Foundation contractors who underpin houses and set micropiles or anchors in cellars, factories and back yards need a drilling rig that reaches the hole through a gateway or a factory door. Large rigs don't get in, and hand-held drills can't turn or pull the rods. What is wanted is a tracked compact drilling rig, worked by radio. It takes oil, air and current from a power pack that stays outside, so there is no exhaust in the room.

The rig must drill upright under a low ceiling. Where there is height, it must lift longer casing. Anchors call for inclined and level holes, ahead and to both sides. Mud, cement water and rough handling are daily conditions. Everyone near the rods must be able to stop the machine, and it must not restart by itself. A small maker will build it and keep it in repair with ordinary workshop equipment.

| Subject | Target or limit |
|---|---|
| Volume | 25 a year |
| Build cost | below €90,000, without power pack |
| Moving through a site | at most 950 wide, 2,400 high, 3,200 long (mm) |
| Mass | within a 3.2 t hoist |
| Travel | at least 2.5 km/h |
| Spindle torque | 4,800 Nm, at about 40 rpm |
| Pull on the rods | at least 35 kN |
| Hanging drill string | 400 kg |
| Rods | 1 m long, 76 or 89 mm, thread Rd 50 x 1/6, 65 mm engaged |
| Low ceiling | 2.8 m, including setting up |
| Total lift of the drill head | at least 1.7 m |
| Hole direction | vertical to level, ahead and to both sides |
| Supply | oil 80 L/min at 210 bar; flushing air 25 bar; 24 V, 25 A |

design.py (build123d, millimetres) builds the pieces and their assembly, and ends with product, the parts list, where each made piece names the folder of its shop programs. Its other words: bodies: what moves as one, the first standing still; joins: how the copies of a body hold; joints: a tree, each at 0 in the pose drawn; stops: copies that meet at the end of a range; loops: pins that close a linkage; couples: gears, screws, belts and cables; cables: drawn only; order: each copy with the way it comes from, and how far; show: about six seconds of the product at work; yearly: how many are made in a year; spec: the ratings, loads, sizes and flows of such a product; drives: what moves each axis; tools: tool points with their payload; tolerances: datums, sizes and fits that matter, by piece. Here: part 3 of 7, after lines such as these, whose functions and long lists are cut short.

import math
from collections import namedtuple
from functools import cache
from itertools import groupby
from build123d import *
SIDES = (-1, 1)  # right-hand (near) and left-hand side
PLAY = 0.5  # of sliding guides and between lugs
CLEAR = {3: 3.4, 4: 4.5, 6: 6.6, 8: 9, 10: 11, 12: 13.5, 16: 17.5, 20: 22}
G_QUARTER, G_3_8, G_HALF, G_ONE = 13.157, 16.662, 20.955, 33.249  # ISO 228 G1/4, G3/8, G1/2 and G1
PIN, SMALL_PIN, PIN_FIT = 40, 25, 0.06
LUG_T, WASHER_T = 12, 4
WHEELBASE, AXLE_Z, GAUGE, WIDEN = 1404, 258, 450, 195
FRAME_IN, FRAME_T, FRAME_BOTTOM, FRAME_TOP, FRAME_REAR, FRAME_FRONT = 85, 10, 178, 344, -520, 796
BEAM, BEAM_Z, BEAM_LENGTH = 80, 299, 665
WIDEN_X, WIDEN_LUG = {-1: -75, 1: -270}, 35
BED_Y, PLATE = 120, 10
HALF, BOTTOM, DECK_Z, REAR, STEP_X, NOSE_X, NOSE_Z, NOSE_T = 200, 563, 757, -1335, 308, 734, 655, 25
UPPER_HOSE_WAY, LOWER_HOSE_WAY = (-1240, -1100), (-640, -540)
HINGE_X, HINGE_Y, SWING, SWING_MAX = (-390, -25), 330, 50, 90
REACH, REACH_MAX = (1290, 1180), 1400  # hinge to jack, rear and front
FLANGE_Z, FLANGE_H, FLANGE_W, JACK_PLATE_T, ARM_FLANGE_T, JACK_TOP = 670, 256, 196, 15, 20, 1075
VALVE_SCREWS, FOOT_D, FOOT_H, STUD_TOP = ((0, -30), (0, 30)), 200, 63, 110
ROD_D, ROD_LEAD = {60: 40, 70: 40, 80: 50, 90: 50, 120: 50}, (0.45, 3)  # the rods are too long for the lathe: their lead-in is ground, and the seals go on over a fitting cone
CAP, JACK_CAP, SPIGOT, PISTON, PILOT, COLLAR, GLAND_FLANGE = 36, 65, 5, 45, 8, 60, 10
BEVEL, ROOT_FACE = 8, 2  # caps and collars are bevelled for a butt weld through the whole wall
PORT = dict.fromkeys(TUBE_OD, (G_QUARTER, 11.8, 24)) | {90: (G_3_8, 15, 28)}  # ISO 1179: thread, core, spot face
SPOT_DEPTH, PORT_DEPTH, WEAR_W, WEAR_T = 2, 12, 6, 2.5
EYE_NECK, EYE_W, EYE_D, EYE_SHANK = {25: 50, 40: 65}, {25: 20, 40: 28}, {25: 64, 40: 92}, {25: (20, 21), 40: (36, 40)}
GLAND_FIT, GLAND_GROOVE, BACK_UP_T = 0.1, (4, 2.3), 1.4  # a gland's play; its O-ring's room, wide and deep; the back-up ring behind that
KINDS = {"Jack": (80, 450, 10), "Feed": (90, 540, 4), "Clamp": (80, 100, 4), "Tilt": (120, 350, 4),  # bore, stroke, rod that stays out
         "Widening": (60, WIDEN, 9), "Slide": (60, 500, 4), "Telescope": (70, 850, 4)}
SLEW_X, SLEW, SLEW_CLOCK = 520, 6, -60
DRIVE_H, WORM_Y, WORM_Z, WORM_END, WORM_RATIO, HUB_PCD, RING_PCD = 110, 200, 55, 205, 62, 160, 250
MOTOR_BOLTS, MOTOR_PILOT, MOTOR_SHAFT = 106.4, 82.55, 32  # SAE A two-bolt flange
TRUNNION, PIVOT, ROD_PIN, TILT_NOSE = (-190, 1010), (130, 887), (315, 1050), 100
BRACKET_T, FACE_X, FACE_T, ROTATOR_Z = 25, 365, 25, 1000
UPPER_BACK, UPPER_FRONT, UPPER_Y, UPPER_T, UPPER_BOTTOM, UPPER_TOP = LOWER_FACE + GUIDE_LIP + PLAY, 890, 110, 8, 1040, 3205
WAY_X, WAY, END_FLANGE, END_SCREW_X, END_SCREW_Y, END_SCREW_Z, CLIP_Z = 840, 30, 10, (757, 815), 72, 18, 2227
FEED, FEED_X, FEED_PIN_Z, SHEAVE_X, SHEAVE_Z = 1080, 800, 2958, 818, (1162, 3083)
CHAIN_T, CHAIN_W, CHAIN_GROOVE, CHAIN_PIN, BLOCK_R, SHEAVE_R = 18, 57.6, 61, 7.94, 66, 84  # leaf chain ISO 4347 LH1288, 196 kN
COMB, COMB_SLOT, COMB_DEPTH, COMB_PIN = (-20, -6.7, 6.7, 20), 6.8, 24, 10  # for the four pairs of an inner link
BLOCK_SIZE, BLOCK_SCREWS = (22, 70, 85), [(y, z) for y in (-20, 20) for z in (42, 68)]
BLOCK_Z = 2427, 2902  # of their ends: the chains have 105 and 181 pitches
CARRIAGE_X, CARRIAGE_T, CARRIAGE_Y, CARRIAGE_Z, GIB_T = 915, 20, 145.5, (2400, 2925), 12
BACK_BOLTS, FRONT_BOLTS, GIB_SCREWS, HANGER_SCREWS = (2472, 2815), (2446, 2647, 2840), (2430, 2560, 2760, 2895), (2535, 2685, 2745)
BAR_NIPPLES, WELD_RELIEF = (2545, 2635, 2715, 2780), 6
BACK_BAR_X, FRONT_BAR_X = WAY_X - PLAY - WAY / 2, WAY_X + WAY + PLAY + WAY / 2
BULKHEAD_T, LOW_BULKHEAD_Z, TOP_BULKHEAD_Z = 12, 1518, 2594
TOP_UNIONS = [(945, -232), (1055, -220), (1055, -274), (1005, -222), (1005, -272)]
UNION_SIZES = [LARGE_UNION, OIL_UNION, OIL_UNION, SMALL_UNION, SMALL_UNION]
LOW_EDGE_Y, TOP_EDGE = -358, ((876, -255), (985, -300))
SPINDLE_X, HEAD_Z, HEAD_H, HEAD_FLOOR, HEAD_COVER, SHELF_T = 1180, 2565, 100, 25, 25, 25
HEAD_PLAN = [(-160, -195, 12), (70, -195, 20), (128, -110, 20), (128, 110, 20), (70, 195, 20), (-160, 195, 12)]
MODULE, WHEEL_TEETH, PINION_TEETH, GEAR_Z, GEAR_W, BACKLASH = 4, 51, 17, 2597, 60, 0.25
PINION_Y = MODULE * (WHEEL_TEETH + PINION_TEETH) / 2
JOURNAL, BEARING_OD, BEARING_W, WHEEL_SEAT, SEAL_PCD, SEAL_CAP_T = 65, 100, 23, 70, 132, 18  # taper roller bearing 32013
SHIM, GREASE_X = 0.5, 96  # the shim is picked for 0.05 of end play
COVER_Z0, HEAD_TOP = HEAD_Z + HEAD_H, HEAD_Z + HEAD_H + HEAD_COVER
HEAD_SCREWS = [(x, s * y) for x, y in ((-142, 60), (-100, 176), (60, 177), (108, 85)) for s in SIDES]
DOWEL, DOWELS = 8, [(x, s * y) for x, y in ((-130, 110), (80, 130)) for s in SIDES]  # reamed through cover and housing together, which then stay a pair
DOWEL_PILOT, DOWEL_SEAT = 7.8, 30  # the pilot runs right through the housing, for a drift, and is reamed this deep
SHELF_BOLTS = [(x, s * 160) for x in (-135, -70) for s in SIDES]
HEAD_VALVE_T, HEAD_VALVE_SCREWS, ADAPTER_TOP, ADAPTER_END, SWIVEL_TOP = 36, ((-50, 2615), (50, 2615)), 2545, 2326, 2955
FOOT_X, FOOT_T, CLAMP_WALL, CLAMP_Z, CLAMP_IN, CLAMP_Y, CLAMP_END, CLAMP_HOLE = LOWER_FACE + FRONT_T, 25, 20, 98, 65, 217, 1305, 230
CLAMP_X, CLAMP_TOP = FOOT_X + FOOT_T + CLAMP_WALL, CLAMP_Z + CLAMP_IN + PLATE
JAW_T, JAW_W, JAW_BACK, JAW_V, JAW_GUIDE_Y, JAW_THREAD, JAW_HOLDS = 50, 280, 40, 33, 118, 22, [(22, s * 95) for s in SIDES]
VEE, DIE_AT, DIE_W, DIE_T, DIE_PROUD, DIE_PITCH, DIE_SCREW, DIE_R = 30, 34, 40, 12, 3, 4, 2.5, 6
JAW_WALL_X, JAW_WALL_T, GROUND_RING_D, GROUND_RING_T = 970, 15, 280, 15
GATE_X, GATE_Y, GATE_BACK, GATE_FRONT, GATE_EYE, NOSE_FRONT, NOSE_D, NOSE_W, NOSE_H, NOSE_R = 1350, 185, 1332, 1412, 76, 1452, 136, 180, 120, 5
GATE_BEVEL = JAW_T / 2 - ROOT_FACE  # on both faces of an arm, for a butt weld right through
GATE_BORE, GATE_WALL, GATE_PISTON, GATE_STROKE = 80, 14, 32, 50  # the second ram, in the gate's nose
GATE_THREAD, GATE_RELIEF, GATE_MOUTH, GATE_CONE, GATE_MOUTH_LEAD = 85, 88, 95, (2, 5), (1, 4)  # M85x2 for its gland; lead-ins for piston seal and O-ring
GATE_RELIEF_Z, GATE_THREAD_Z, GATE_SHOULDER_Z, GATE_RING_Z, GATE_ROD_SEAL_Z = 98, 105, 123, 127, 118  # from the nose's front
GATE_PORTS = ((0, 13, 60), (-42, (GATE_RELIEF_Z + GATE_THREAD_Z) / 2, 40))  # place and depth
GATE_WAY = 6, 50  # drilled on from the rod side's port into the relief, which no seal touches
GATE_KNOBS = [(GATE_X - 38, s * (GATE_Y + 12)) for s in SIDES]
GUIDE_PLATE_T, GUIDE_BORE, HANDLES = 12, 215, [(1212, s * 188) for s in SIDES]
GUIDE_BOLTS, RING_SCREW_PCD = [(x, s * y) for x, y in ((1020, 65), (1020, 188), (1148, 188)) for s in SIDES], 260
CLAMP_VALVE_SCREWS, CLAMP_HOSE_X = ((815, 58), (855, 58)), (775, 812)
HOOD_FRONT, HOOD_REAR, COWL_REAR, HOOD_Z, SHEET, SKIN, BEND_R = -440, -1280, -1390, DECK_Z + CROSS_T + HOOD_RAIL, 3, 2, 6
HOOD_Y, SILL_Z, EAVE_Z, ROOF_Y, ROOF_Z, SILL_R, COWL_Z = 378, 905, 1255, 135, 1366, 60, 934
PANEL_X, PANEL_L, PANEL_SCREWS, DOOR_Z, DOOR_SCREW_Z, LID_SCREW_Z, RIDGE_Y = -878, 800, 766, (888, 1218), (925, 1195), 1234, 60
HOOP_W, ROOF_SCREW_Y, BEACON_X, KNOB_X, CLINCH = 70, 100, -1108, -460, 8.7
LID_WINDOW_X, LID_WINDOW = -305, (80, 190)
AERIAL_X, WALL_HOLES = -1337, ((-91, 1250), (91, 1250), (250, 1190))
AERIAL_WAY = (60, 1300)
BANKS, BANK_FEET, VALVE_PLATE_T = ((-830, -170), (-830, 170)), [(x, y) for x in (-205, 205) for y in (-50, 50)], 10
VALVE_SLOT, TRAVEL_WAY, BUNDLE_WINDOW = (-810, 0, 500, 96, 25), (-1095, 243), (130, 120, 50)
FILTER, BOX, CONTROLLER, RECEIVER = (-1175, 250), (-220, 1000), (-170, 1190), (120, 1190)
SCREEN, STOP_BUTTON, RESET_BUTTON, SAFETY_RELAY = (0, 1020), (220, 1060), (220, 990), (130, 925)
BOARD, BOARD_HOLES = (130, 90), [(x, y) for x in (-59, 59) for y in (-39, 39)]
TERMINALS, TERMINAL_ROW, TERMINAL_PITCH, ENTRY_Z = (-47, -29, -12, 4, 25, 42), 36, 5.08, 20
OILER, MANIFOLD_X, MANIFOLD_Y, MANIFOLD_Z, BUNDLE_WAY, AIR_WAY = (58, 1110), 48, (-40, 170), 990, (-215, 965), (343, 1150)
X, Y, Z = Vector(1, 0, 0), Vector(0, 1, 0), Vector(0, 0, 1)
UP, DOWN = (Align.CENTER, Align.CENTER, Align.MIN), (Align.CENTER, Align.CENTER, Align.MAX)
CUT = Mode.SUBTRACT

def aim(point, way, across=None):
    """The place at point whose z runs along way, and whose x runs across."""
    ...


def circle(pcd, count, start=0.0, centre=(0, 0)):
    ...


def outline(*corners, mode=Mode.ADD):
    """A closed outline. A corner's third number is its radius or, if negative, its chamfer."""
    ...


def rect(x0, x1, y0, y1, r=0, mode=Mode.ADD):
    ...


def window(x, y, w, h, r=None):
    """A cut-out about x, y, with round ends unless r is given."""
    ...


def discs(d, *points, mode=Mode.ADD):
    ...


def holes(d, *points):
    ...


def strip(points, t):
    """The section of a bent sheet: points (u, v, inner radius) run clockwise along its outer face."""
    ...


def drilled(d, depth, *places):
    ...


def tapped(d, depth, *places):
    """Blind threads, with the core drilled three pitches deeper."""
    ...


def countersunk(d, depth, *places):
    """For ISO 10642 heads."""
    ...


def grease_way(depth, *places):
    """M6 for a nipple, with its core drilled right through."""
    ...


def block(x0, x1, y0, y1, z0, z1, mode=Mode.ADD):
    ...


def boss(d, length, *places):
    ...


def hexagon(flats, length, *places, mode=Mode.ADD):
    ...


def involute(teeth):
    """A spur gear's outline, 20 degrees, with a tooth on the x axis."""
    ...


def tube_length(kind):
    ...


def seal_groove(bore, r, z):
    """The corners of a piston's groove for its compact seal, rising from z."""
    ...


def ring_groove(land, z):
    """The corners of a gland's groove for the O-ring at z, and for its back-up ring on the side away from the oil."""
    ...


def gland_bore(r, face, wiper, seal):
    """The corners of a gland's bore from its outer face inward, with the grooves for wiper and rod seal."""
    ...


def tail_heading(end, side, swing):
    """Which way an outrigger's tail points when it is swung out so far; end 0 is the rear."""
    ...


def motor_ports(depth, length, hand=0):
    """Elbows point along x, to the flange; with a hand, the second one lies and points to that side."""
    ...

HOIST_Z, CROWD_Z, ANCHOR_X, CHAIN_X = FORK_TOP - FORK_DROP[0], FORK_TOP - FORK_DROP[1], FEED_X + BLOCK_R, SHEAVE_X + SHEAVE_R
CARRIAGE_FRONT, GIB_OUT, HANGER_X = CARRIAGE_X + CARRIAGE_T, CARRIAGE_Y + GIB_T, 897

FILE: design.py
@cache
def make_carriage_plate():
    with BuildPart() as plate:
        with BuildSketch(Plane.YZ.offset(CARRIAGE_X)):
            rect(-CARRIAGE_Y, CARRIAGE_Y, *CARRIAGE_Z)
            window(0, 2700, 120, 220, 40)
            holes(CLEAR[12], *[(y, end - s * z) for s, end in zip(SIDES, BLOCK_Z) for y, z in BLOCK_SCREWS])
        extrude(amount=CARRIAGE_T)
        tapped(12, 22, *[aim((CARRIAGE_X + CARRIAGE_T / 2, s * CARRIAGE_Y, z), s * Y) for s in SIDES for z in GIB_SCREWS])
    return plate.part


@cache
def make_gib_plate():
    with BuildPart() as plate:
        with BuildSketch(Plane.XZ):
            low, high = CARRIAGE_Z
            outline((CARRIAGE_FRONT + 8, low, 10), (CARRIAGE_FRONT + 8, high, 10), (798, high, 22), (798, high - 60, 15), (806, high - 75), (806, low + 55), (798, low + 40, 15), (798, low, 22))
            holes(CLEAR[16], *[(BACK_BAR_X, z) for z in BACK_BOLTS], *[(FRONT_BAR_X, z) for z in FRONT_BOLTS])
            holes(CLEAR[12], *[(CARRIAGE_X + CARRIAGE_T / 2, z) for z in GIB_SCREWS])
            holes(10, *[(HANGER_X, z) for z in HANGER_SCREWS])
        extrude(amount=GIB_T / 2, both=True)
    return plate.part


def slide_bar_section(toward):
    """Bevelled toward the way, clear of its fillet welds."""
    wide = CARRIAGE_Y - UPPER_Y - PLAY
    half = [(-WAY / 2, wide / 2), (WAY / 2 - WELD_RELIEF, wide / 2), (WAY / 2, wide / 2 - WELD_RELIEF)]
    return [(toward * x, toward * y) for x, y in [(x, -y) for x, y in half] + half[::-1]]


@cache
def make_slide_bar(bolts):
    wide, back = CARRIAGE_Y - UPPER_Y - PLAY, bolts == BACK_BOLTS
    with BuildPart() as bar:
        with BuildSketch(Plane.XY.offset(CARRIAGE_Z[0] + 5)):
            outline(*slide_bar_section(1 if back else -1))
        extrude(amount=CARRIAGE_Z[1] - CARRIAGE_Z[0] - 10)
        drilled(16, wide, *[aim((0, wide / 2, z), Y) for z in bolts])
        if back:
            grease_way(WAY, *[aim((-WAY / 2, 0, z), -X) for z in BAR_NIPPLES])
    return bar.part


@cache
def make_chain_block():
    """The chain comes from below, and its last link is pinned in the comb."""
    thick, wide, long = BLOCK_SIZE
    with BuildPart() as anchor:
        with BuildSketch(Plane.YZ.offset(CARRIAGE_X)):
            rect(-wide / 2, wide / 2, 0, long)
            for y in COMB:
                window(y, 0, COMB_SLOT, 2 * COMB_DEPTH)
            holes(12, *BLOCK_SCREWS)
        extrude(amount=-thick)
        drilled(8.1, wide, aim((CHAIN_X, wide / 2, COMB_PIN), Y))
    return anchor.part


@cache
def make_chain_pin():
    """Bought with the chain."""
    r, groove = CHAIN_PIN / 2, -BLOCK_SIZE[1] - PLAY
    with BuildPart() as pin:
        with BuildSketch(Plane.XZ):
            outline((0, groove - 5), (r, groove - 5, -1), (r, groove - 0.8), (3, groove - 0.8), (3, groove), (r, groove), (r, 0), (6, 0), (6, 3), (0, 3))
        revolve(axis=Axis.Z)
    return pin.part


@cache
def make_clip():
    """DIN 6799, for a groove of 6."""
    with BuildPart() as clip:
        with BuildSketch():
            Circle(6)
            holes(6, (0, 0))
            rect(0, 7, -2.6, 2.6, mode=CUT)
        extrude(amount=0.7)
    return clip.part

@cache
def make_shelf():
    with BuildPart() as shelf:
        with BuildSketch(Plane.XY.offset(HEAD_Z - SHELF_T)):
            outline((CARRIAGE_FRONT, -CARRIAGE_Y + 8), (1020, -192, 20), (1140, -192, 15), (1140, 192, 15), (1020, 192, 20), (CARRIAGE_FRONT, CARRIAGE_Y - 8))
            holes(190, (SPINDLE_X, 0))
            holes(CLEAR[20], *[(SPINDLE_X + x, y) for x, y in SHELF_BOLTS])
        extrude(amount=SHELF_T)
    return shelf.part


@cache
def make_shelf_gusset(upper):
    with BuildPart() as gusset:
        with BuildSketch(Plane.XZ):
            if upper:
                outline((CARRIAGE_FRONT, HEAD_Z), (1012, HEAD_Z), (1012, 2760), (CARRIAGE_FRONT + 15, 2845), (CARRIAGE_FRONT, 2845))
            else:
                outline((CARRIAGE_FRONT, HEAD_Z - SHELF_T), (CARRIAGE_FRONT, CARRIAGE_Z[0]), (1085, CARRIAGE_Z[0], 10), (1100, HEAD_Z - SHELF_T))
        extrude(amount=LUG_T / 2, both=True)
    return gusset.part


@cache
def make_hanger():
    with BuildPart() as plate:
        with BuildSketch(Plane.XZ.offset(GIB_OUT)):
            rect(872, 914, 2505, 2775, 4)
            window(FRONT_BAR_X - 12, FRONT_BOLTS[1], 56, 36)
            holes(CLEAR[10], *[(HANGER_X, z) for z in HANGER_SCREWS])
        extrude(amount=PLATE)
    return plate.part


@cache
def make_top_bulkhead():
    with BuildPart() as plate:
        with BuildSketch(Plane.XY.offset(TOP_BULKHEAD_Z)):
            edge = -GIB_OUT - PLATE
            outline((876, edge), *[(*p, 15) for p in TOP_EDGE], (1085, TOP_EDGE[1][1], 15), (1085, -198, 10), (1000, -198), (914, edge))
            for at, (thread, _, _) in zip(TOP_UNIONS, UNION_SIZES):
                holes(thread + 1, at)
        extrude(amount=BULKHEAD_T)
    return plate.part


# ---------------------------------------------------------------- rotary head: about the spindle
PINION_HUB, PINION_SEAT, NEEDLE_W, BORE_THROUGH, KEY_W = 50, 58, 20, 22, 20  # needle bearings HK 5020
WHEEL_KEYWAY, PINION_KEYWAY, KEYWAY_R = 39.9, 19.3, 0.6  # DIN 6885, from the axis
PINIONS, PILOT_DEPTH = [(0, s * PINION_Y) for s in SIDES], 6.5
WASH_PIPE, WASH_SEAT, WASH_DEPTH, WASH_L, REGISTER, REGISTER_DEPTH = 40, 32, 25, 48, 96, 2.5
SPINDLE_TOP = HEAD_TOP + SEAL_CAP_T - 1
HEX, HEX_PLAY, HEX_END, NOSE_SEAT, NOSE_END, NOSE_RING_Z = 55, 0.15, ADAPTER_TOP - 46, 50, ADAPTER_TOP - 95, ADAPTER_TOP - 80
DOG_Z, DOG_HOLE, ADAPTER_D, RIB_D, SHRINK = 2518, 12.6, 85, 114, 0.09
FLATS = [Vector(*p) for p in circle(2, 6, 30)]
ROD_THREAD, ROD_CORE, ROD_PITCH, ROD_THREAD_L, ROD_BOX_L = 50.4, 46.2, 4.233, 65, 77  # DIN 405 Rd 50 x 1/6, for down-hole hammer rods
DOGS = [aim(way * (HEX / 2 + 27) + Z * DOG_Z, way) for way in FLATS[::2]]  # their shoulders are drawn tight on the flats


@cache
def make_head_housing():
    floor = HEAD_Z + HEAD_FLOOR
    with BuildPart() as housing:
        with BuildSketch(Plane.XY.offset(HEAD_Z)):
            outline(*HEAD_PLAN)
        extrude(amount=HEAD_H)
        with BuildSketch(Plane.XY.offset(floor)):
            Circle(112)
            discs(92, *PINIONS)
        extrude(amount=HEAD_H, mode=CUT)
        drilled(BEARING_OD, HEAD_FLOOR, Pos(0, 0, floor))
        drilled(PINION_SEAT, NEEDLE_W, *[Pos(x, y, floor) for x, y in PINIONS])
        for d, depth in ((DOWEL_PILOT, HEAD_H), (DOWEL, DOWEL_SEAT)):
            drilled(d, depth, *[Pos(x, y, COVER_Z0) for x, y in DOWELS])
        tapped(10, 20, *[Pos(x, y, COVER_Z0) for x, y in HEAD_SCREWS])
        tapped(10, 16, *[aim((x, y, HEAD_Z), -Z) for x, y in circle(SEAL_PCD, 6)])
        tapped(20, 34, *[aim((x, y, HEAD_Z), -Z) for x, y in SHELF_BOLTS])
        tapped(10, 17, *[aim((HEAD_PLAN[2][0], y, z), X) for y, z in HEAD_VALVE_SCREWS])
    return housing.part


@cache
def make_head_cover():
    with BuildPart() as cover:
        with BuildSketch(Plane.XY.offset(COVER_Z0)):
            outline(*HEAD_PLAN)
            holes(BEARING_OD, (0, 0))
            holes(PINION_SEAT, *PINIONS)
            holes(CLEAR[10], *HEAD_SCREWS)
            holes(DOWEL, *DOWELS)
            holes(10, *circle(SEAL_PCD, 6), *[(s * GREASE_X, 0) for s in SIDES])
            holes(12, *[(s * MOTOR_BOLTS / 2, y) for _, y in PINIONS for s in SIDES])
        extrude(amount=HEAD_COVER)
        drilled(MOTOR_PILOT, PILOT_DEPTH, *[Pos(x, y, HEAD_TOP) for x, y in PINIONS])
    return cover.part


@cache
def make_seal_cap():
    with BuildPart() as cap:
        with BuildSketch(Plane.XZ):
            outline((45, -2), ((BEARING_OD - PIN_FIT) / 2, -2, -0.5), ((BEARING_OD - PIN_FIT) / 2, 0), (80, 0), (80, SEAL_CAP_T, -2), (REGISTER / 2, SEAL_CAP_T),
                    (REGISTER / 2, SEAL_CAP_T - REGISTER_DEPTH), (JOURNAL / 2 + 0.5, SEAL_CAP_T - REGISTER_DEPTH), (JOURNAL / 2 + 0.5, 13), (42.5, 13), (42.5, 2), (45, 1))
        revolve(axis=Axis.Z)
        drilled(CLEAR[10], SEAL_CAP_T, *[Pos(x, y, SEAL_CAP_T) for x, y in circle(SEAL_PCD, 6)])
    return cap.part


@cache
def make_bearing_cone():
    """With its rollers; the wide end is at z = 0."""
    with BuildPart() as cone:
        with BuildSketch(Plane.XZ):
            outline((JOURNAL / 2, 0, -1), (46.5, 0), (46.5, 5), (41.5, BEARING_W - 1), (JOURNAL / 2, BEARING_W - 1))
        revolve(axis=Axis.Z)
    return cone.part


@cache
def make_bearing_cup():
    with BuildPart() as cup:
        with BuildSketch(Plane.XZ):
            outline((46.55, 5), (BEARING_OD / 2, 5), (BEARING_OD / 2, BEARING_W, -1), (41.55, BEARING_W), (41.55, BEARING_W - 1))
        revolve(axis=Axis.Z)
    return cup.part


@cache
def make_spindle_blank():
    r, seat, nose_r, corner = JOURNAL / 2 + 0.01, (WHEEL_SEAT + SHRINK) / 2, (NOSE_SEAT - 0.1) / 2, 31
    with BuildPart() as spindle:
        with BuildSketch(Plane.XZ):
            outline((BORE_THROUGH / 2, NOSE_END), (nose_r, NOSE_END, -1), (nose_r, NOSE_RING_Z - 2), (nose_r - 2.3, NOSE_RING_Z - 2), (nose_r - 2.3, NOSE_RING_Z + 2), (nose_r, NOSE_RING_Z + 2),
                    (nose_r, HEX_END + 1), (corner, HEX_END + 1, -1), (corner, ADAPTER_TOP + 1), (r, ADAPTER_TOP + 1, -1),
                    (r, HEAD_Z + HEAD_FLOOR), (39, HEAD_Z + HEAD_FLOOR), (39, GEAR_Z), (seat, GEAR_Z), (seat, GEAR_Z + GEAR_W - 1, -0.5), (r, GEAR_Z + GEAR_W - 1),
                    (r, SPINDLE_TOP, -1.5), (WASH_SEAT / 2, SPINDLE_TOP, -0.5), (WASH_SEAT / 2, SPINDLE_TOP - WASH_DEPTH - 1), (BORE_THROUGH / 2, SPINDLE_TOP - WASH_DEPTH - 1))
        revolve(axis=Axis.Z)
    return spindle.part


@cache
def make_spindle():
    """The wheel goes on at 150 C, with the spindle chilled in dry ice; the fit carries 5.9 kNm, and is keyed. The hexagon drives the adapter both ways; the nose bears on its floor."""
    with BuildPart() as spindle:
        add(make_spindle_blank())
        with BuildSketch(Plane.XY.offset(HEX_END)):
            Circle(JOURNAL)
            RegularPolygon(HEX / 2, 6, major_radius=False, mode=CUT)
        extrude(amount=ADAPTER_TOP + 1 - HEX_END, mode=CUT)
        with BuildSketch(Plane.YZ.offset(WHEEL_SEAT / 2 - 7.5)):
            rect(-KEY_W / 2, KEY_W / 2, GEAR_Z + 4, GEAR_Z + 54, KEY_W / 2)
        extrude(amount=10, mode=CUT)
        drilled(DOG_HOLE, 9, *[aim(way * HEX / 2 + Z * DOG_Z, way) for way in FLATS])
    return spindle.part


@cache
def make_wash_pipe():
    """The swivel's seals run on it; it is drawn out and renewed without opening the gearbox."""
    seat, r = (WASH_SEAT + 0.04) / 2, (WASH_PIPE - PIN_FIT) / 2
    with BuildPart() as pipe:
        with BuildSketch(Plane.XZ):
            outline((BORE_THROUGH / 2, -WASH_DEPTH), (seat, -WASH_DEPTH, -1), (seat, 0), (r, 0), (r, WASH_L, -2), (BORE_THROUGH / 2, WASH_L))
        revolve(axis=Axis.Z)
    return pipe.part


@cache
def make_key():
    with BuildPart() as key:
        with BuildSketch(Plane.YZ.offset(WHEEL_SEAT / 2 - 7.5)):
            rect(-KEY_W / 2, KEY_W / 2, GEAR_Z + 4, GEAR_Z + 54, KEY_W / 2)
        extrude(amount=12)
    return key.part


@cache
def make_gear_wheel():
    with BuildPart() as wheel:
        with BuildSketch():
            involute(WHEEL_TEETH)
            holes(WHEEL_SEAT, (0, 0))
            rect(0, WHEEL_KEYWAY, -KEY_W / 2, KEY_W / 2, KEYWAY_R, CUT)
        extrude(amount=GEAR_W)
    return wheel.part


@cache
def make_pinion():
    with BuildPart() as pinion:
        with BuildSketch():
            involute(PINION_TEETH)
        extrude(amount=GEAR_W + 2)
        boss(PINION_HUB - 0.01, 110, Pos(0, 0, -24))
        with BuildSketch(Plane.XY.offset(-24)):
            Circle(16)
            rect(0, PINION_KEYWAY, -5, 5, KEYWAY_R)  # DIN 6885, for the motor's 32 shaft
        extrude(amount=110, mode=CUT)
    return pinion.part


@cache
def make_adapter_blank():
    major, minor, pilot = ROD_THREAD / 2, ROD_CORE / 2, HEX / 2 + 0.5
    ribs = [p for z in (2481, 2497, 2513) for p in ((RIB_D / 2, z, -2), (RIB_D / 2, z + 10), (50, z + 10), (50, z + 16))]
    with BuildPart() as adapter:
        with BuildSketch(Plane.XZ):
            outline((major, ADAPTER_END), (ADAPTER_D / 2, ADAPTER_END, -2), (ADAPTER_D / 2, 2481), *ribs, (RIB_D / 2, 2529), (RIB_D / 2, ADAPTER_TOP, -2), (pilot, ADAPTER_TOP),
                    (pilot, HEX_END), (32.5, HEX_END), (32.5, HEX_END - 8), (NOSE_SEAT / 2, HEX_END - 8, -2), (NOSE_SEAT / 2, NOSE_END), (15, NOSE_END),
                    (15, ADAPTER_END + ROD_BOX_L), (minor, ADAPTER_END + ROD_BOX_L), (minor, ADAPTER_END + ROD_THREAD_L), (major, ADAPTER_END + ROD_THREAD_L))
        revolve(axis=Axis.Z)
    return adapter.part


@cache
def make_adapter():
    """It goes on the spindle's hexagon in any of six ways; three dog screws take only the pull."""
    with BuildPart() as adapter:
        add(make_adapter_blank())
        hexagon(HEX + HEX_PLAY, ADAPTER_TOP - HEX_END, Pos(0, 0, HEX_END), mode=CUT)
        drilled(16, (RIB_D - HEX) / 2 + 2, *[aim(way * RIB_D / 2 + Z * DOG_Z, way) for way in FLATS[::2]])
    return adapter.part


SWIVEL_Z, SWIVEL_SEALS = HEAD_TOP + SEAL_CAP_T, (16, 34)
SWIVEL_NIPPLE, WEEP_HOLES = aim(FLATS[5] * 42 + Z * 28, FLATS[5]), [aim(way * 80 + Z * 6, way) for way in (FLATS[0], FLATS[3])]


@cache
def make_swivel():
    """Centred by its spigot in the seal cap. It is greased between its seals, and what leaks past them leaves by the weep holes."""
    high, r, groove, spigot = SWIVEL_TOP - SWIVEL_Z, (WASH_PIPE + PLAY) / 2, WASH_PIPE / 2 + 4, (REGISTER - PIN_FIT) / 2
    with BuildPart() as swivel:
        with BuildSketch(Plane.XZ):
            grooves = [p for z in SWIVEL_SEALS[::-1] for p in ((r, z + 6), (groove, z + 6), (groove, z), (r, z))]
            outline((35, -2), (spigot, -2, -0.5), (spigot, 0), (80, 0), (80, 14, -2), (42, 14), (42, 90), (35, 100), (35, high, -3), (G_ONE / 2, high), (G_ONE / 2, high - 22),
                    (15.45, high - 22), (15.45, high - 30), (BORE_THROUGH / 2, high - 30), (BORE_THROUGH / 2, 52), (r, 52), *grooves, (r, 10, -1), (35, 10))
        revolve(axis=Axis.Z)
        drilled(CLEAR[10], 14, *[Pos(x, y, 14) for x, y in circle(SEAL_PCD, 6)])
        drilled(5, 47, *WEEP_HOLES)
        grease_way(24, SWIVEL_NIPPLE)
    return swivel.part


@cache
def make_hose_elbow():
    """Bought G1 swept elbow with its ferrule; the hose leaves toward x."""
    with BuildPart() as elbow:
        with BuildLine():
            FilletPolyline((0, 0, 0), (0, 0, 112), (60, 0, 122), radius=40)
        with BuildSketch():
            Circle(13)
        sweep()
        Cylinder(G_ONE / 2, 18, align=DOWN)
        hexagon(41, 14, Pos())
        hexagon(38, 26, Pos(0, 0, 22))
        boss(42, 62, aim((50, 0, 120.5), (6, 0, 1)))
    return elbow.part


@cache
def make_head_valve():
    """Bought series and parallel valve, with its solenoid and elbows; x = 0 is the housing's front."""
    with BuildPart() as valve:
        block(0, HEAD_VALVE_T, -72, 72, 2575, 2700)
        boss(34, 70, Pos(HEAD_VALVE_T / 2, 10, 2700))
        boss(36, 36, aim((HEAD_VALVE_T - 8, -48, 2672), (1, 0, -0.6)))
        hexagon(27, 34, *[Pos(HEAD_VALVE_T / 2, y, 2700) for y in (-45, 52)])
        drilled(CLEAR[10], HEAD_VALVE_T, *[aim((HEAD_VALVE_T, y, z), X) for y, z in HEAD_VALVE_SCREWS])
    return valve.part


# ---------------------------------------------------------------- clamp
GATE_PINS, RING_SCREWS = [(GATE_X, s * GATE_Y) for s in SIDES], circle(RING_SCREW_PCD, 4, 45, (SPINDLE_X, 0))


@cache
def make_clamp_deck(upper):
    with BuildPart() as plate:
        with BuildSketch():
            half = [(CLAMP_X, CLAMP_Y + 10), (GATE_X + 42, CLAMP_Y + 10, 40), (GATE_X + 42, GATE_Y - 42, 40), (GATE_BACK - 3, GATE_Y - 42)]
            outline(*half, *[(p[0], -p[1], *p[2:]) for p in half[::-1]])
            holes(CLAMP_HOLE, (SPINDLE_X, 0))
            holes(PIN + 0.3, *GATE_PINS)
            if upper:
                holes(10, *GUIDE_BOLTS, *HANDLES)
                holes(6, *GATE_KNOBS)
        extrude(amount=PLATE)
    return plate.part


@cache
def make_clamp_side():
    with BuildPart() as plate:
        with BuildSketch(Plane.XZ):
            rect(CLAMP_X, CLAMP_END, CLAMP_Z - CLAMP_IN, CLAMP_Z + CLAMP_IN)
            holes(8, *CLAMP_VALVE_SCREWS)
            holes(26, *[(x, CLAMP_Z + 42) for x in CLAMP_HOSE_X])
        extrude(amount=PLATE / 2, both=True)
    return plate.part


@cache
def make_clamp_rib():
    with BuildPart() as rib:
        with BuildSketch():
            Rectangle(20, 8)
        extrude(amount=CLAMP_IN, both=True)
    return rib.part


@cache
def make_jaw_guide():
    with BuildPart() as plate:
        with BuildSketch(Plane.XZ):
            rect(JAW_WALL_X, CLAMP_END, CLAMP_Z - CLAMP_IN, CLAMP_Z + CLAMP_IN)
            rect(JAW_WALL_X + 25, CLAMP_END + 20, CLAMP_Z - JAW_T / 2 - PLAY, CLAMP_Z + JAW_T / 2 + PLAY, 4, CUT)
        extrude(amount=LUG_T / 2, both=True)
    return plate.part


@cache
def make_jaw_wall():
    """The jaws bear on it under the spindle's torque."""
    with BuildPart() as plate:
        with BuildSketch(Plane.XZ):
            rect(JAW_WALL_X, CLAMP_END, CLAMP_Z - CLAMP_IN, CLAMP_Z + CLAMP_IN)
        extrude(amount=JAW_WALL_T / 2, both=True)
    return plate.part


@cache
def make_ground_ring():
    """The mast is set down on it, so that the pull on the rods goes straight into the ground."""
    with BuildPart() as ring:
        with BuildSketch(Plane.XY.offset(CLAMP_Z - CLAMP_IN - PLATE)):
            Circle(GROUND_RING_D / 2)
            holes(CLAMP_HOLE, (0, 0))
        extrude(amount=-GROUND_RING_T)
    return ring.part


def on_flank(s, along, out=0.0):
    """A point by a flank of the jaw's 120 degree vee: along it from the root, and out from the tips of its teeth."""
    sin, cos = math.sin(math.radians(VEE)), math.cos(math.radians(VEE))
    return Vector(JAW_BACK + along * sin + out * cos, s * (along * cos - out * sin))


DIES = [aim(on_flank(s, DIE_AT), on_flank(s, 0, 1) - on_flank(s, 0), on_flank(s, 1) - on_flank(s, 0)) for s in SIDES]


@cache
def make_jaw_blank():
    root = JAW_BACK - DIE_PROUD / math.cos(math.radians(VEE))
    mouth = (JAW_BACK + JAW_V - root) / math.tan(math.radians(VEE))
    with BuildPart() as jaw:
        with BuildSketch():
            half = [(0, JAW_W / 2, 4), (JAW_BACK + 10, JAW_W / 2, 4), (JAW_BACK + JAW_V, mouth + 20), (JAW_BACK + JAW_V, mouth)]
            outline(*half, (root, 0, 10), *[(p[0], -p[1], *p[2:]) for p in half[::-1]])
        extrude(amount=JAW_T / 2, both=True)
    return jaw.part


@cache
def make_jaw():
    """x from its back. The pair grips rods of 73 to 150, and opens to pass 155; casing, and thinner rods, take jaws of their own."""
    with BuildPart() as jaw:
        add(make_jaw_blank())
        with BuildSketch():
            for s in SIDES:
                corners = [(-1, DIE_R), (-1, -DIE_T), (1, -DIE_T), (1, DIE_R)]
                outline(*[(*tuple(on_flank(s, DIE_AT + t * (DIE_W / 2 + 0.1), out))[:2], DIE_R) for t, out in corners])
        extrude(amount=JAW_T / 2, both=True, mode=CUT)
        tapped(20, JAW_THREAD, aim((0, 0, 0), -X))
        tapped(8, 18, *[die * Pos(0, 0, -DIE_T) for die in DIES])
        drilled(CLEAR[6], JAW_T, *[Pos(x, y, JAW_T / 2) for x, y in JAW_HOLDS])  # to screw it down for milling
    return jaw.part


@cache
def make_jaw_die():
    """A bought gripper insert; its sharp teeth run along the rod, with their tips at z = 0."""
    teeth = [((k - DIE_W / DIE_PITCH) * DIE_PITCH / 2, -DIE_PITCH / 2 * (k % 2 == 0)) for k in range(2 * DIE_W // DIE_PITCH + 1)]
    with BuildPart() as die:
        with BuildSketch(Plane.XZ):
            outline((-DIE_W / 2, -DIE_T, -4), (DIE_W / 2, -DIE_T, -4), *teeth[::-1])
        extrude(amount=JAW_T / 2, both=True)
        drilled(18.4, DIE_SCREW, Pos())
        countersunk(8, DIE_T, Pos(0, 0, -DIE_SCREW))
    return die.part


@cache
def make_gate_blank():
    root = NOSE_W / 2
    with BuildPart() as gate:
        with BuildSketch():
            outline((GATE_BACK, root), (GATE_FRONT, root), (GATE_FRONT, root + GATE_BEVEL), (GATE_X + GATE_EYE / 2, GATE_Y), (GATE_BACK, GATE_Y))
            discs(GATE_EYE, GATE_PINS[1])
            holes(PIN, GATE_PINS[1])
        extrude(amount=JAW_T / 2, both=True)
    return gate.part


@cache
def make_gate():
    """One of the gate's two arms. With both pins drawn the gate comes away forward, with its jaw, to let casing through.
    It is butt-welded right through to the nose, and the weld is carried round both edges: the clamp's 100 kN gives 90 MPa there."""
    root = NOSE_W / 2
    with BuildPart() as gate:
        add(make_gate_blank())
        with BuildSketch(Plane.YZ.offset(GATE_BACK)):
            for s in SIDES:
                outline((root, s * ROOT_FACE), (root + GATE_BEVEL, s * JAW_T / 2), (root, s * JAW_T / 2))
        extrude(amount=GATE_FRONT - GATE_BACK, mode=CUT)
    return gate.part


@cache
def make_gate_pin():
    """It drops in from above; fingers or a lever go under its head."""
    r, end = PIN / 2 - 0.1, -2 * (CLAMP_IN + PLATE)
    with BuildPart() as pin:
        with BuildSketch(Plane.XZ):
            outline((0, end), (r, end, -3), (r, 0), (24, 0), (24, 7), (30, 7), (30, 11.5, -1), (0, 11.5))
        revolve(axis=Axis.Z)
    return pin.part


# The gate's ram: z from the nose's front face toward the drill rod, ports toward x
GATE_SEAL_Z, GATE_LAND = GATE_WALL + GATE_PISTON - 20, GATE_WALL + GATE_PISTON + GATE_STROKE
GATE_TIP, GATE_WIPER_Z = NOSE_D + KINDS["Clamp"][2], NOSE_D - 9
GATE_PORT_PLACES = [aim((NOSE_W / 2, y, z), X, Y) for y, z, _ in GATE_PORTS]
GATE_WAY_PLACE = GATE_PORT_PLACES[1] * Pos(0, 0, -GATE_PORTS[1][2])


@cache
def make_gate_nose():
    bore, thread, relief, mouth = GATE_BORE / 2, GATE_THREAD / 2, GATE_RELIEF / 2, GATE_MOUTH / 2
    with BuildPart() as nose:
        with BuildSketch():
            RectangleRounded(NOSE_W, NOSE_H, NOSE_R)
        extrude(amount=NOSE_D)
        with BuildSketch(Plane.XZ):
            outline((0, GATE_WALL), (bore, GATE_WALL), (bore, GATE_RELIEF_Z - GATE_CONE[1]), (bore + GATE_CONE[0], GATE_RELIEF_Z), (relief, GATE_RELIEF_Z), (relief, GATE_THREAD_Z),
                    (thread, GATE_THREAD_Z), (thread, GATE_SHOULDER_Z), (mouth, GATE_SHOULDER_Z), (mouth, NOSE_D - GATE_MOUTH_LEAD[1]), (mouth + GATE_MOUTH_LEAD[0], NOSE_D), (0, NOSE_D))
        revolve(axis=Axis.Z, mode=CUT)
        drilled(G_QUARTER, PORT_DEPTH, *GATE_PORT_PLACES)
        ports = [(PORT[GATE_BORE][1], depth, place) for (_, _, depth), place in zip(GATE_PORTS, GATE_PORT_PLACES)]
        for d, depth, place in ports + [(*GATE_WAY, GATE_WAY_PLACE)]:
            drilled(d, depth, place)
            with Locations(place * Pos(0, 0, -depth)):
                Cone(0, d / 2, 0.3 * d, align=DOWN, mode=CUT)
    return nose.part


@cache
def make_gate_gland():
    """Screwed home on its shoulder, it is the ram's end stop: 100 kN shears its thread with 45 MPa."""
    rod, stop, thread, land = ROD_D[GATE_BORE] / 2, GATE_BORE / 2 - 4, GATE_THREAD / 2, (GATE_MOUTH - GLAND_FIT) / 2
    with BuildPart() as gland:
        with BuildSketch(Plane.XZ):
            outline((rod, GATE_LAND, -0.5), (stop, GATE_LAND, -1), (stop, GATE_THREAD_Z), (thread, GATE_THREAD_Z, -1.5), (thread, GATE_SHOULDER_Z - 3), (thread - 1.5, GATE_SHOULDER_Z - 3),
                    (thread - 1.5, GATE_SHOULDER_Z), (land, GATE_SHOULDER_Z, -0.5), *ring_groove(land, GATE_RING_Z),
                    (land, NOSE_D, -1), *gland_bore(rod, NOSE_D, GATE_WIPER_Z, GATE_ROD_SEAL_Z))
        revolve(axis=Axis.Z)
        drilled(6.5, 6, *[Pos(0, s * 38, NOSE_D) for s in SIDES])  # for a pin spanner
    return gland.part


@cache
def make_gate_ram():
    """Piston, rod and the jaw's stud in one."""
    r, rod, front = (GATE_BORE - PLAY) / 2, (ROD_D[GATE_BORE] - PIN_FIT) / 2, GATE_WALL + GATE_PISTON
    with BuildPart() as ram:
        with BuildSketch(Plane.XZ):
            outline((0, GATE_WALL), (20, GATE_WALL), (20, GATE_WALL + 2), (r, GATE_WALL + 2, -1), *seal_groove(GATE_BORE, r, GATE_SEAL_Z), (r, front, -1), (rod, front),
                    (rod, GATE_TIP - ROD_LEAD[1]), (rod - ROD_LEAD[0], GATE_TIP), (8, GATE_TIP), (8, GATE_TIP + 5), (10, GATE_TIP + 5), (10, GATE_TIP + JAW_THREAD - 3, -1.8), (0, GATE_TIP + JAW_THREAD - 3))
        revolve(axis=Axis.Z)
    return ram.part


@cache
def make_guide_plate(front):
    with BuildPart() as plate:
        with BuildSketch(Plane.XY.offset(CLAMP_TOP)):
            if front:
                half = [(SPINDLE_X + 3, 220, 8), (1275, 220, 25), (1310, 125, 40), (1392, 105, 15)]
            else:
                half = [(1002, 220, 15), (SPINDLE_X - 3, 220, 8)]
            outline(*half, *[(x, -y, r) for x, y, r in half[::-1]])
            holes(GUIDE_BORE, (SPINDLE_X, 0))
            holes(CLEAR[10], *(HANDLES if front else GUIDE_BOLTS))
            holes(8, *[(x, y) for x, y in RING_SCREWS if (x > SPINDLE_X) == front])
        extrude(amount=GUIDE_PLATE_T)
    return plate.part


@cache
def make_guide_ring():
    with BuildPart() as ring:
        with BuildSketch(Plane.XY.offset(CLAMP_TOP + GUIDE_PLATE_T)):
            Circle(150)
            holes(GUIDE_BORE, (0, 0))
            rect(-160, 3, -160, 160, mode=CUT)
            holes(CLEAR[8], *circle(RING_SCREW_PCD, 4, 45))
        extrude(amount=GUIDE_PLATE_T)
    return ring.part


HANDLE_STUD, HANDLE_W, HANDLE_H, HANDLE_ROD, HANDLE_R, HANDLE_END = 32, 124, 56, 10, 16, 6


@cache
def make_handle_stud():
    with BuildPart() as stud:
        with BuildSketch(Plane.XZ):
            outline((0, -24), (5, -24, -1), (5, -4), (3.9, -4), (3.9, 0), (14, 0), (14, HANDLE_STUD, -2), (0, HANDLE_STUD))
        revolve(axis=Axis.Z)
    return stud.part


@cache
def make_handle():
    with BuildPart() as handle:
        with BuildLine(Plane.XZ):
            FilletPolyline((HANDLE_END, 0), (HANDLE_W / 2, 0), (HANDLE_W / 2, HANDLE_H), (-HANDLE_W / 2, HANDLE_H), (-HANDLE_W / 2, 0), (-HANDLE_END, 0), radius=HANDLE_R)
        with BuildSketch(Plane.YZ.offset(HANDLE_END)):
            Circle(HANDLE_ROD / 2)
        sweep()
    return handle.part


@cache
def make_clamp_valve():
    """Bought pilot-operated check valve; y = 0 is the clamp's side."""
    (x0, z), (x1, _) = CLAMP_VALVE_SCREWS
    with BuildPart() as valve:
        block(x0 - 13, x1 + 13, -30, 0, z - 19, z + 19)
        hexagon(22, x1 - x0 + 130, aim((x0 - 55, -16, z), X, Z))
        boss(16, 30, *[Pos(x, -16, z + 19) for x in (x0 + 4, x1 - 4)])
        drilled(CLEAR[8], 30, *[aim((x, -30, z), -Y) for x in (x0, x1)])
    return valve.part


# ---------------------------------------------------------------- hood
SLOPE = math.atan2(ROOF_Z - EAVE_Z, HOOD_Y - ROOF_Y)
TRAY_LINE = [(HOOD_Y, SILL_Z), (HOOD_Y, HOOD_Z, SILL_R), (-HOOD_Y, HOOD_Z, SILL_R), (-HOOD_Y, SILL_Z)]
LID_LINE = [(-HOOD_Y - SKIN, DOOR_Z[1] + PLAY), (-HOOD_Y - SKIN, EAVE_Z + SKIN * math.tan(math.pi / 4 - SLOPE / 2), BEND_R + SHEET),
            (-ROOF_Y - SKIN * math.tan(SLOPE / 2), ROOF_Z + SKIN, BEND_R + SHEET), (-RIDGE_Y - 2, ROOF_Z + SKIN)]
LID_SLOPE = aim((0, (LID_LINE[1][0] + LID_LINE[2][0]) / 2, (LID_LINE[1][1] + LID_LINE[2][1]) / 2), (0, -math.sin(SLOPE), math.cos(SLOPE)), X)
PANEL_ENDS = [s * PANEL_SCREWS / 2 for s in SIDES]
TRAY_TOP, WALL_IN, GROMMET = HOOD_Z + SHEET, HOOD_REAR + SHEET, 40


def hoop_line(low):
    return [(-HOOD_Y, low), (-HOOD_Y, EAVE_Z, BEND_R), (-ROOF_Y, ROOF_Z, BEND_R), (ROOF_Y, ROOF_Z, BEND_R), (HOOD_Y, EAVE_Z, BEND_R), (HOOD_Y, low)]


def hoop_nuts(rear):
    """Where the panels are screwed on; z points outward."""
    x = PANEL_X + PANEL_ENDS[not rear]
    return ([aim((x, s * HOOD_Y, z), s * Y) for s in SIDES for z in (*DOOR_SCREW_Z, LID_SCREW_Z)]
            + [Pos(x, y, ROOF_Z) for y in (-ROOF_SCREW_Y, 0, ROOF_SCREW_Y)] + [Pos(KNOB_X, ROOF_SCREW_Y + 10, ROOF_Z)] * (not rear))


@cache
def make_tray():
    with BuildPart() as tray:
        with BuildSketch(Plane.YZ.offset(HOOD_REAR)):
            strip(TRAY_LINE, SHEET)
        extrude(amount=HOOD_FRONT - SHEET - HOOD_REAR)
        with BuildSketch(Plane.XY.offset(HOOD_Z)):
            rect(*UPPER_HOSE_WAY, -140, 140, 25)
            with Locations(VALVE_SLOT[:2]):
                RectangleRounded(*VALVE_SLOT[2:])
            discs(GROMMET, *[(TRAVEL_WAY[0], s * TRAVEL_WAY[1]) for s in SIDES])
            discs(CLEAR[8], *[(PANEL_X + a * 300, b * (HALF - PLATE / 2)) for a in SIDES for b in SIDES])
            discs(CLEAR[10], *[(FILTER[0] + s * 30, FILTER[1]) for s in SIDES])
        extrude(amount=SHEET, mode=CUT)
    return tray.part


@cache
def make_edge_trim(wide, high, r):
    """A rubber channel on the edge of a hole in the hood"""
    with BuildPart() as trim:
        for grow, z0, z1 in ((6, -2, 0), (0, 0, SHEET), (6, SHEET, SHEET + 2)):
            with BuildSketch(Plane.XY.offset(z0)):
                rect(-wide / 2 - grow, wide / 2 + grow, -high / 2 - grow, high / 2 + grow, r + grow)
                window(0, 0, wide - 4, high - 4, r - 2)
            extrude(amount=z1 - z0)
    return trim.part


@cache
def make_hoop(rear):
    """The frame at each end; the rear one runs on as a cowl over the screen."""
    x0, x1 = (COWL_REAR, HOOD_REAR + 36) if rear else (HOOD_FRONT - SHEET - HOOP_W, HOOD_FRONT - SHEET)
    with BuildPart() as hoop:
        with BuildSketch(Plane.YZ.offset(x0)):
            strip(hoop_line(SILL_Z), SHEET)
        extrude(amount=x1 - x0)
        if rear:
            block(COWL_REAR, HOOD_REAR, -HOOD_Y, HOOD_Y, SILL_Z, COWL_Z, CUT)
            drilled(12.5, SHEET, Pos(AERIAL_X, 0, ROOF_Z))
        drilled(CLINCH, SHEET, *hoop_nuts(rear))
    return hoop.part


def hood_section(inset):
    eave, roof = EAVE_Z - inset * math.tan(math.pi / 4 - SLOPE / 2), ROOF_Y - inset * math.tan(SLOPE / 2)
    half = [(HOOD_Y - inset, HOOD_Z + inset, SILL_R + SHEET - inset), (HOOD_Y - inset, eave, BEND_R + SHEET - inset), (roof, ROOF_Z - inset, BEND_R + SHEET - inset)]
    outline(*half, *[(-y, z, r) for y, z, r in half[::-1]])

UNITS = {"Controller": (CONTROLLER, 220, 130, 50), "Receiver": (RECEIVER, 160, 120, 60), "Screen": (SCREEN, 200, 130, 40),
         "Safety relay": (SAFETY_RELAY, 120, 80, 60)}  # place, wide, high, deep


def unit_screws(name):
    (y, z), wide, _, _ = UNITS[name]
    return [(y + s * (wide / 2 - 25), z) for s in SIDES]


BOX_SCREWS = [(BOX[0] + s * 60, BOX[1]) for s in SIDES]


@cache
def make_front_wall():
    with BuildPart() as wall:
        with BuildSketch(Plane.YZ.offset(HOOD_FRONT - SHEET)):
            hood_section(0)
            window(*BUNDLE_WAY, *BUNDLE_WINDOW)
            holes(CLEAR[10], OILER, *[(y, MANIFOLD_Z) for y in MANIFOLD_Y])
            holes(39, AIR_WAY)
            holes(5, *WALL_HOLES)
        extrude(amount=SHEET)
    return wall.part


@cache
def make_rear_wall():
    with BuildPart() as wall:
        with BuildSketch(Plane.YZ.offset(HOOD_REAR)):
            hood_section(SHEET + 0.2)
            holes(CLEAR[6], *[p for name in UNITS for p in unit_screws(name)], *BOX_SCREWS)
            holes(22.5, STOP_BUTTON, RESET_BUTTON, (SCREEN[0], SCREEN[1] - 40))
            holes(GROMMET, AERIAL_WAY)
        extrude(amount=SHEET)
    return wall.part


@cache
def make_door():
    with BuildPart() as door:
        with BuildSketch(Plane.XZ.offset(HOOD_Y)):
            rect(-PANEL_L / 2, PANEL_L / 2, *DOOR_Z, 4)
            window(94, 1160, 108, 84, 5)
            holes(CLEAR[6], *[(x, z) for x in PANEL_ENDS for z in DOOR_SCREW_Z])
        extrude(amount=SKIN)
    return door.part


@cache
def make_lid():
    with BuildPart() as lid:
        with BuildSketch(Plane.YZ):
            strip(LID_LINE, SKIN)
        extrude(amount=PANEL_L / 2, both=True)
        with BuildSketch(Plane(LID_SLOPE)):
            with Locations((LID_WINDOW_X, 0)):
                SlotOverall(LID_WINDOW[1], LID_WINDOW[0], rotation=90)
            discs(20.5, (0, 50))
        extrude(amount=-SKIN, mode=CUT)
        drilled(CLEAR[6], SKIN, *[aim((x, -HOOD_Y - SKIN, LID_SCREW_Z), -Y) for x in PANEL_ENDS], *[Pos(x, -ROOF_SCREW_Y, ROOF_Z + SKIN) for x in PANEL_ENDS])
    return lid.part


@cache
def make_pane():
    """A tinted window, glued on the lid."""
    with BuildPart() as pane:
        with BuildSketch():
            SlotOverall(LID_WINDOW[1] + 28, LID_WINDOW[0] + 28, rotation=90)
        extrude(amount=SHEET)
    return pane.part


@cache
def make_ridge():
    with BuildPart() as ridge:
        with BuildSketch(Plane.XY.offset(ROOF_Z)):
            RectangleRounded(PANEL_L, 2 * RIDGE_Y, 4)
            holes(CLEAR[6], *[(x, 0) for x in PANEL_ENDS])
            holes(22.5, (BEACON_X - PANEL_X, 0))
        extrude(amount=SKIN)
    return ridge.part


@cache
def make_star_knob():
    with BuildPart() as knob:
        with BuildSketch(Plane.XY.offset(12)):
            Circle(16)
            holes(10, *circle(36, 6))
        extrude(amount=12)
        Cylinder(7, 12, align=UP)
        Cylinder(3, 12, align=DOWN)
    return knob.part


@cache
def make_valve_plate():
    with BuildPart() as plate:
        with BuildSketch():
            RectangleRounded(450, 150, 10)
            holes(8, *BANK_FEET)
        extrude(amount=VALVE_PLATE_T)
    return plate.part


SECTION_X = [48 * k - 168 for k in range(8)]


@cache
def make_valve_bank():
    """Bought: eight pressure-compensated proportional sections with hand levers; solenoids toward y."""
    with BuildPart() as bank:
        with BuildSketch():
            Rectangle(434, 124)
            holes(CLEAR[8], *BANK_FEET)
        extrude(amount=12)
        for x in SECTION_X:
            block(x - 23, x + 23, -62, 62, 12, 125)
            block(x - 21, x + 21, 62, 140, 45, 105)
        block(-192, 192, -58, 58, 12, 120)
        boss(10, 130, *[aim((x, 45, 125), (0, 0.3, 1)) for x in SECTION_X])
        boss(24, 30, *[aim((x, 81, 245), (0, 0.3, 1)) for x in SECTION_X])
        hexagon(22, 18, *[Pos(x, y, 125) for x in SECTION_X for y in (-40, 0)])
    return bank.part


@cache
def make_filter():
    with BuildPart() as unit:
        block(-50, 50, -45, 45, 0, 80)
        with BuildSketch(Plane.XZ):
            outline((0, 80), (42, 80), (42, 290, 25), (0, 290))
        revolve(axis=Axis.Z)
        tapped(10, 16, *[aim((s * 30, 0, 0), -Z) for s in SIDES])
    return unit.part


@cache
def make_unit(name):
    """A sealed electronic unit, its back at z = 0."""
    _, wide, high, deep = UNITS[name]
    with BuildPart() as unit:
        with BuildSketch():
            RectangleRounded(wide, high, 10)
        extrude(amount=deep)
        if name == "Screen":
            block(-80, 80, -48, 48, deep - 2, deep, CUT)
        else:
            block(-30, 30, -high / 2 - 18, -high / 2, 10, 40)  # keyed socket
        tapped(6, 12, *[aim((s * (wide / 2 - 25), 0, 0), -Z) for s in SIDES])
    return unit.part


BOX_SIZE, BOX_POST = (170, 130, 55), 12
BOX_CORNERS = [(x, y) for x in (-77, 77) for y in (-57, 57)]


@cache
def make_box():
    wide, high, deep = BOX_SIZE
    with BuildPart() as box:
        with BuildSketch():
            RectangleRounded(wide, high, 8)
        extrude(amount=deep)
        with BuildSketch(Plane.XY.offset(8)):
            Rectangle(wide - 6, high - 6)
            holes(16, *BOX_CORNERS)
        extrude(amount=deep, mode=CUT)
        boss(8, BOX_POST, *[Pos(x, y, 0) for x, y in BOARD_HOLES])
        drilled(3, 9, *[Pos(x, y, BOX_POST) for x, y in BOARD_HOLES])
        drilled(4, 14, *[Pos(x, y, deep) for x, y in BOX_CORNERS])
        drilled(6, 8, *[aim((s * 60, 0, 0), -Z) for s in SIDES])
        drilled(12, 3, *[aim((x + TERMINAL_PITCH / 2, -high / 2, ENTRY_Z), -Y) for x in TERMINALS])  # membrane entries
    return box.part


@cache
def make_box_lid():
    with BuildPart() as lid:
        with BuildSketch():
            RectangleRounded(*BOX_SIZE[:2], 8)
            holes(CLEAR[4], *BOX_CORNERS)
        extrude(amount=4)
    return lid.part


@cache
def make_stop_board():
    with BuildPart() as board:
        with BuildSketch():
            Rectangle(*BOARD)
            holes(3.2, *BOARD_HOLES)
        extrude(amount=1.6)
    return board.part


@cache
def make_oiler():
    """Bought air-line oiler for the hammer; x = -52 is the wall."""
    with BuildPart() as oiler:
        with BuildSketch(Plane.XZ):
            outline((0, -76), (35, -76, 8), (35, 78, 12), (9, 78), (9, 100), (0, 100))
        revolve(axis=Axis.Z)
        block(-52, 0, -16, 16, -16, 16)
        hexagon(19, 34, *[aim((0, -30, z), -Y) for z in (-28, 12)])
        tapped(10, 16, aim((-52, 0, 0), -X))
    return oiler.part


@cache
def make_air_manifold():
    """Bought G1 fittings and angle ball valve, screwed together; x = 0 is the wall."""
    with BuildPart() as line:
        boss(38, 370, aim((MANIFOLD_X, -120, MANIFOLD_Z), Y))
        hexagon(52, 34, *[aim((MANIFOLD_X, y, MANIFOLD_Z), Y) for y in (-125, -75, 30, 85, 125)])
        boss(44, 205, Pos(MANIFOLD_X, 250, MANIFOLD_Z - 22))
        hexagon(46, 70, Pos(MANIFOLD_X, 250, MANIFOLD_Z + 45))
        boss(44, 125, aim((MANIFOLD_X, 250, AIR_WAY[1]), Y))
        hexagon(50, 50, aim((MANIFOLD_X, AIR_WAY[0] - 25, AIR_WAY[1]), Y))
        boss(38, MANIFOLD_X, aim((0, *AIR_WAY), X))
        boss(18, 32, aim((MANIFOLD_X, *AIR_WAY), X))
        drilled(10.1, 32, aim((MANIFOLD_X + 32, *AIR_WAY), X))
        drilled(14.1, 6.2, aim((MANIFOLD_X + 6.2, *AIR_WAY), X))
        for y in MANIFOLD_Y:
            block(0, MANIFOLD_X, y - 14, y + 14, MANIFOLD_Z - 14, MANIFOLD_Z + 14)
        tapped(10, 16, *[aim((0, y, MANIFOLD_Z), -X) for y in MANIFOLD_Y])
    return line.part


@cache
def make_valve_lever():
    """With the valve's stem. It stands shut."""
    with BuildPart() as lever:
        with BuildSketch(Plane.YZ.offset(MANIFOLD_X + 32)):
            outline((328, 1160, 4), (352, 1166, 4), (376, 1070, 4), (360, 1066, 4))
        extrude(amount=8)
        boss(10, 34, aim((MANIFOLD_X + 0.1, *AIR_WAY), X))
        boss(14, 6, aim((MANIFOLD_X + 0.1, *AIR_WAY), X))
        hexagon(17, 6, aim((MANIFOLD_X + 40, *AIR_WAY), X))
    return lever.part


# ---------------------------------------------------------------- where things are
TURRET = Pos(SLEW_X, 0, 0) * Rot(0, 0, SLEW)
HEAD = TURRET * Pos(SPINDLE_X, 0, 0)
CORNERS = [(end, side) for side in SIDES for end in (0, 1)]
ARMS = [Pos(HINGE_X[end], side * HINGE_Y, 0) * Rot(0, 0, tail_heading(end, side, SWING) + 180) for end, side in CORNERS]
OUTWARD = [side if end else -side for end, side in CORNERS]  # the way that an arm swings out, along its y
JACKS = [arm * Pos(REACH[end], 0, 0) for arm, (end, _) in zip(ARMS, CORNERS)]
SLEW_DRIVES = [Pos(SLEW_X, 0, NOSE_Z + NOSE_T) * Rot(0, 0, SLEW_CLOCK), TURRET * aim((FACE_X + FACE_T, 0, ROTATOR_Z), X, Z)]
SLEW_RINGS = [TURRET * Pos(0, 0, NOSE_Z + NOSE_T), SLEW_DRIVES[1]]
WORM_MOTORS = [drive * aim((WORM_END, WORM_Y, WORM_Z), X, -Y) for drive in SLEW_DRIVES]
HEAD_MOTORS = [HEAD * Pos(0, s * PINION_Y, HEAD_TOP) * Rot(0, 0, 90 - 90 * s) for s in SIDES]
SMALL_MOTOR, LARGE_MOTOR = (80, 210), (104, 225)  # depth and length
MOTOR_ELBOWS = [[place * port for port in motor_ports(*SMALL_MOTOR)] for place in WORM_MOTORS]
MOTOR_ELBOWS += [[place * port for port in motor_ports(*LARGE_MOTOR, s)] for s, place in zip(SIDES, HEAD_MOTORS)]  # crossed, so that both turn one way
PANELS = [Pos(PANEL_X, 0, 0) * Rot(0, 0, a) for a in (0, 180)]
BOX_PLACE = aim((WALL_IN, *BOX), X, Y)


def side_view(point, y=0.0):
    return Vector(point[0], y, point[1])


def on_track(side, x, outward, z):
    return Vector(x, side * (GAUGE + outward), z)


def both_sides(x, y, z):
    """Places for a piece that is turned over about x for the near side."""
    return [TURRET * Pos(x, s * y, z) * Rot(90 - 90 * s, 0, 0) for s in SIDES]


TILT_WAY = side_view(ROD_PIN) - side_view(TRUNNION)
TRUNNIONS = TURRET * aim(side_view(TRUNNION), TILT_WAY, TILT_WAY.cross(Y))
WIDEN_PIN_Y = BED_Y + WIDEN_LUG, GAUGE + FRAME_IN - WIDEN_LUG

Ram = namedtuple("Ram", "kind place out cap")  # out: how far the piston has left the cap
nose = lambda kind, cap=CAP: cap + tube_length(kind) + COLLAR + GLAND_FLANGE
closed = lambda kind: nose(kind) + KINDS[kind][2] + 2 * EYE_NECK[25]
JACK_RAMS = [Ram("Jack", jack * aim((0, 0, JACK_TOP), -Z, -Y), JACK_TOP - STUD_TOP - nose("Jack", JACK_CAP) - KINDS["Jack"][2], JACK_CAP) for jack in JACKS]
FEED_RAM = Ram("Feed", TURRET * aim((FEED_X, 0, FEED_PIN_Z - EYE_NECK[40]), -Z, Y - X), FEED / 2, CAP)
CLAMP_RAM = Ram("Clamp", TURRET * aim((CLAMP_X, 0, CLAMP_Z), X, -Y), 0, CAP)
TILT_RAM = Ram("Tilt", TRUNNIONS * Pos(0, 0, TILT_NOSE - nose("Tilt")), TILT_WAY.length - TILT_NOSE - KINDS["Tilt"][2] - EYE_NECK[40], CAP)
WIDEN_RAMS = [Ram("Widening", aim((WIDEN_X[s], s * (EYE_NECK[25] - WIDEN_PIN_Y[0]), BEAM_Z), s * Y, s * X), WIDEN, CAP) for s in SIDES]
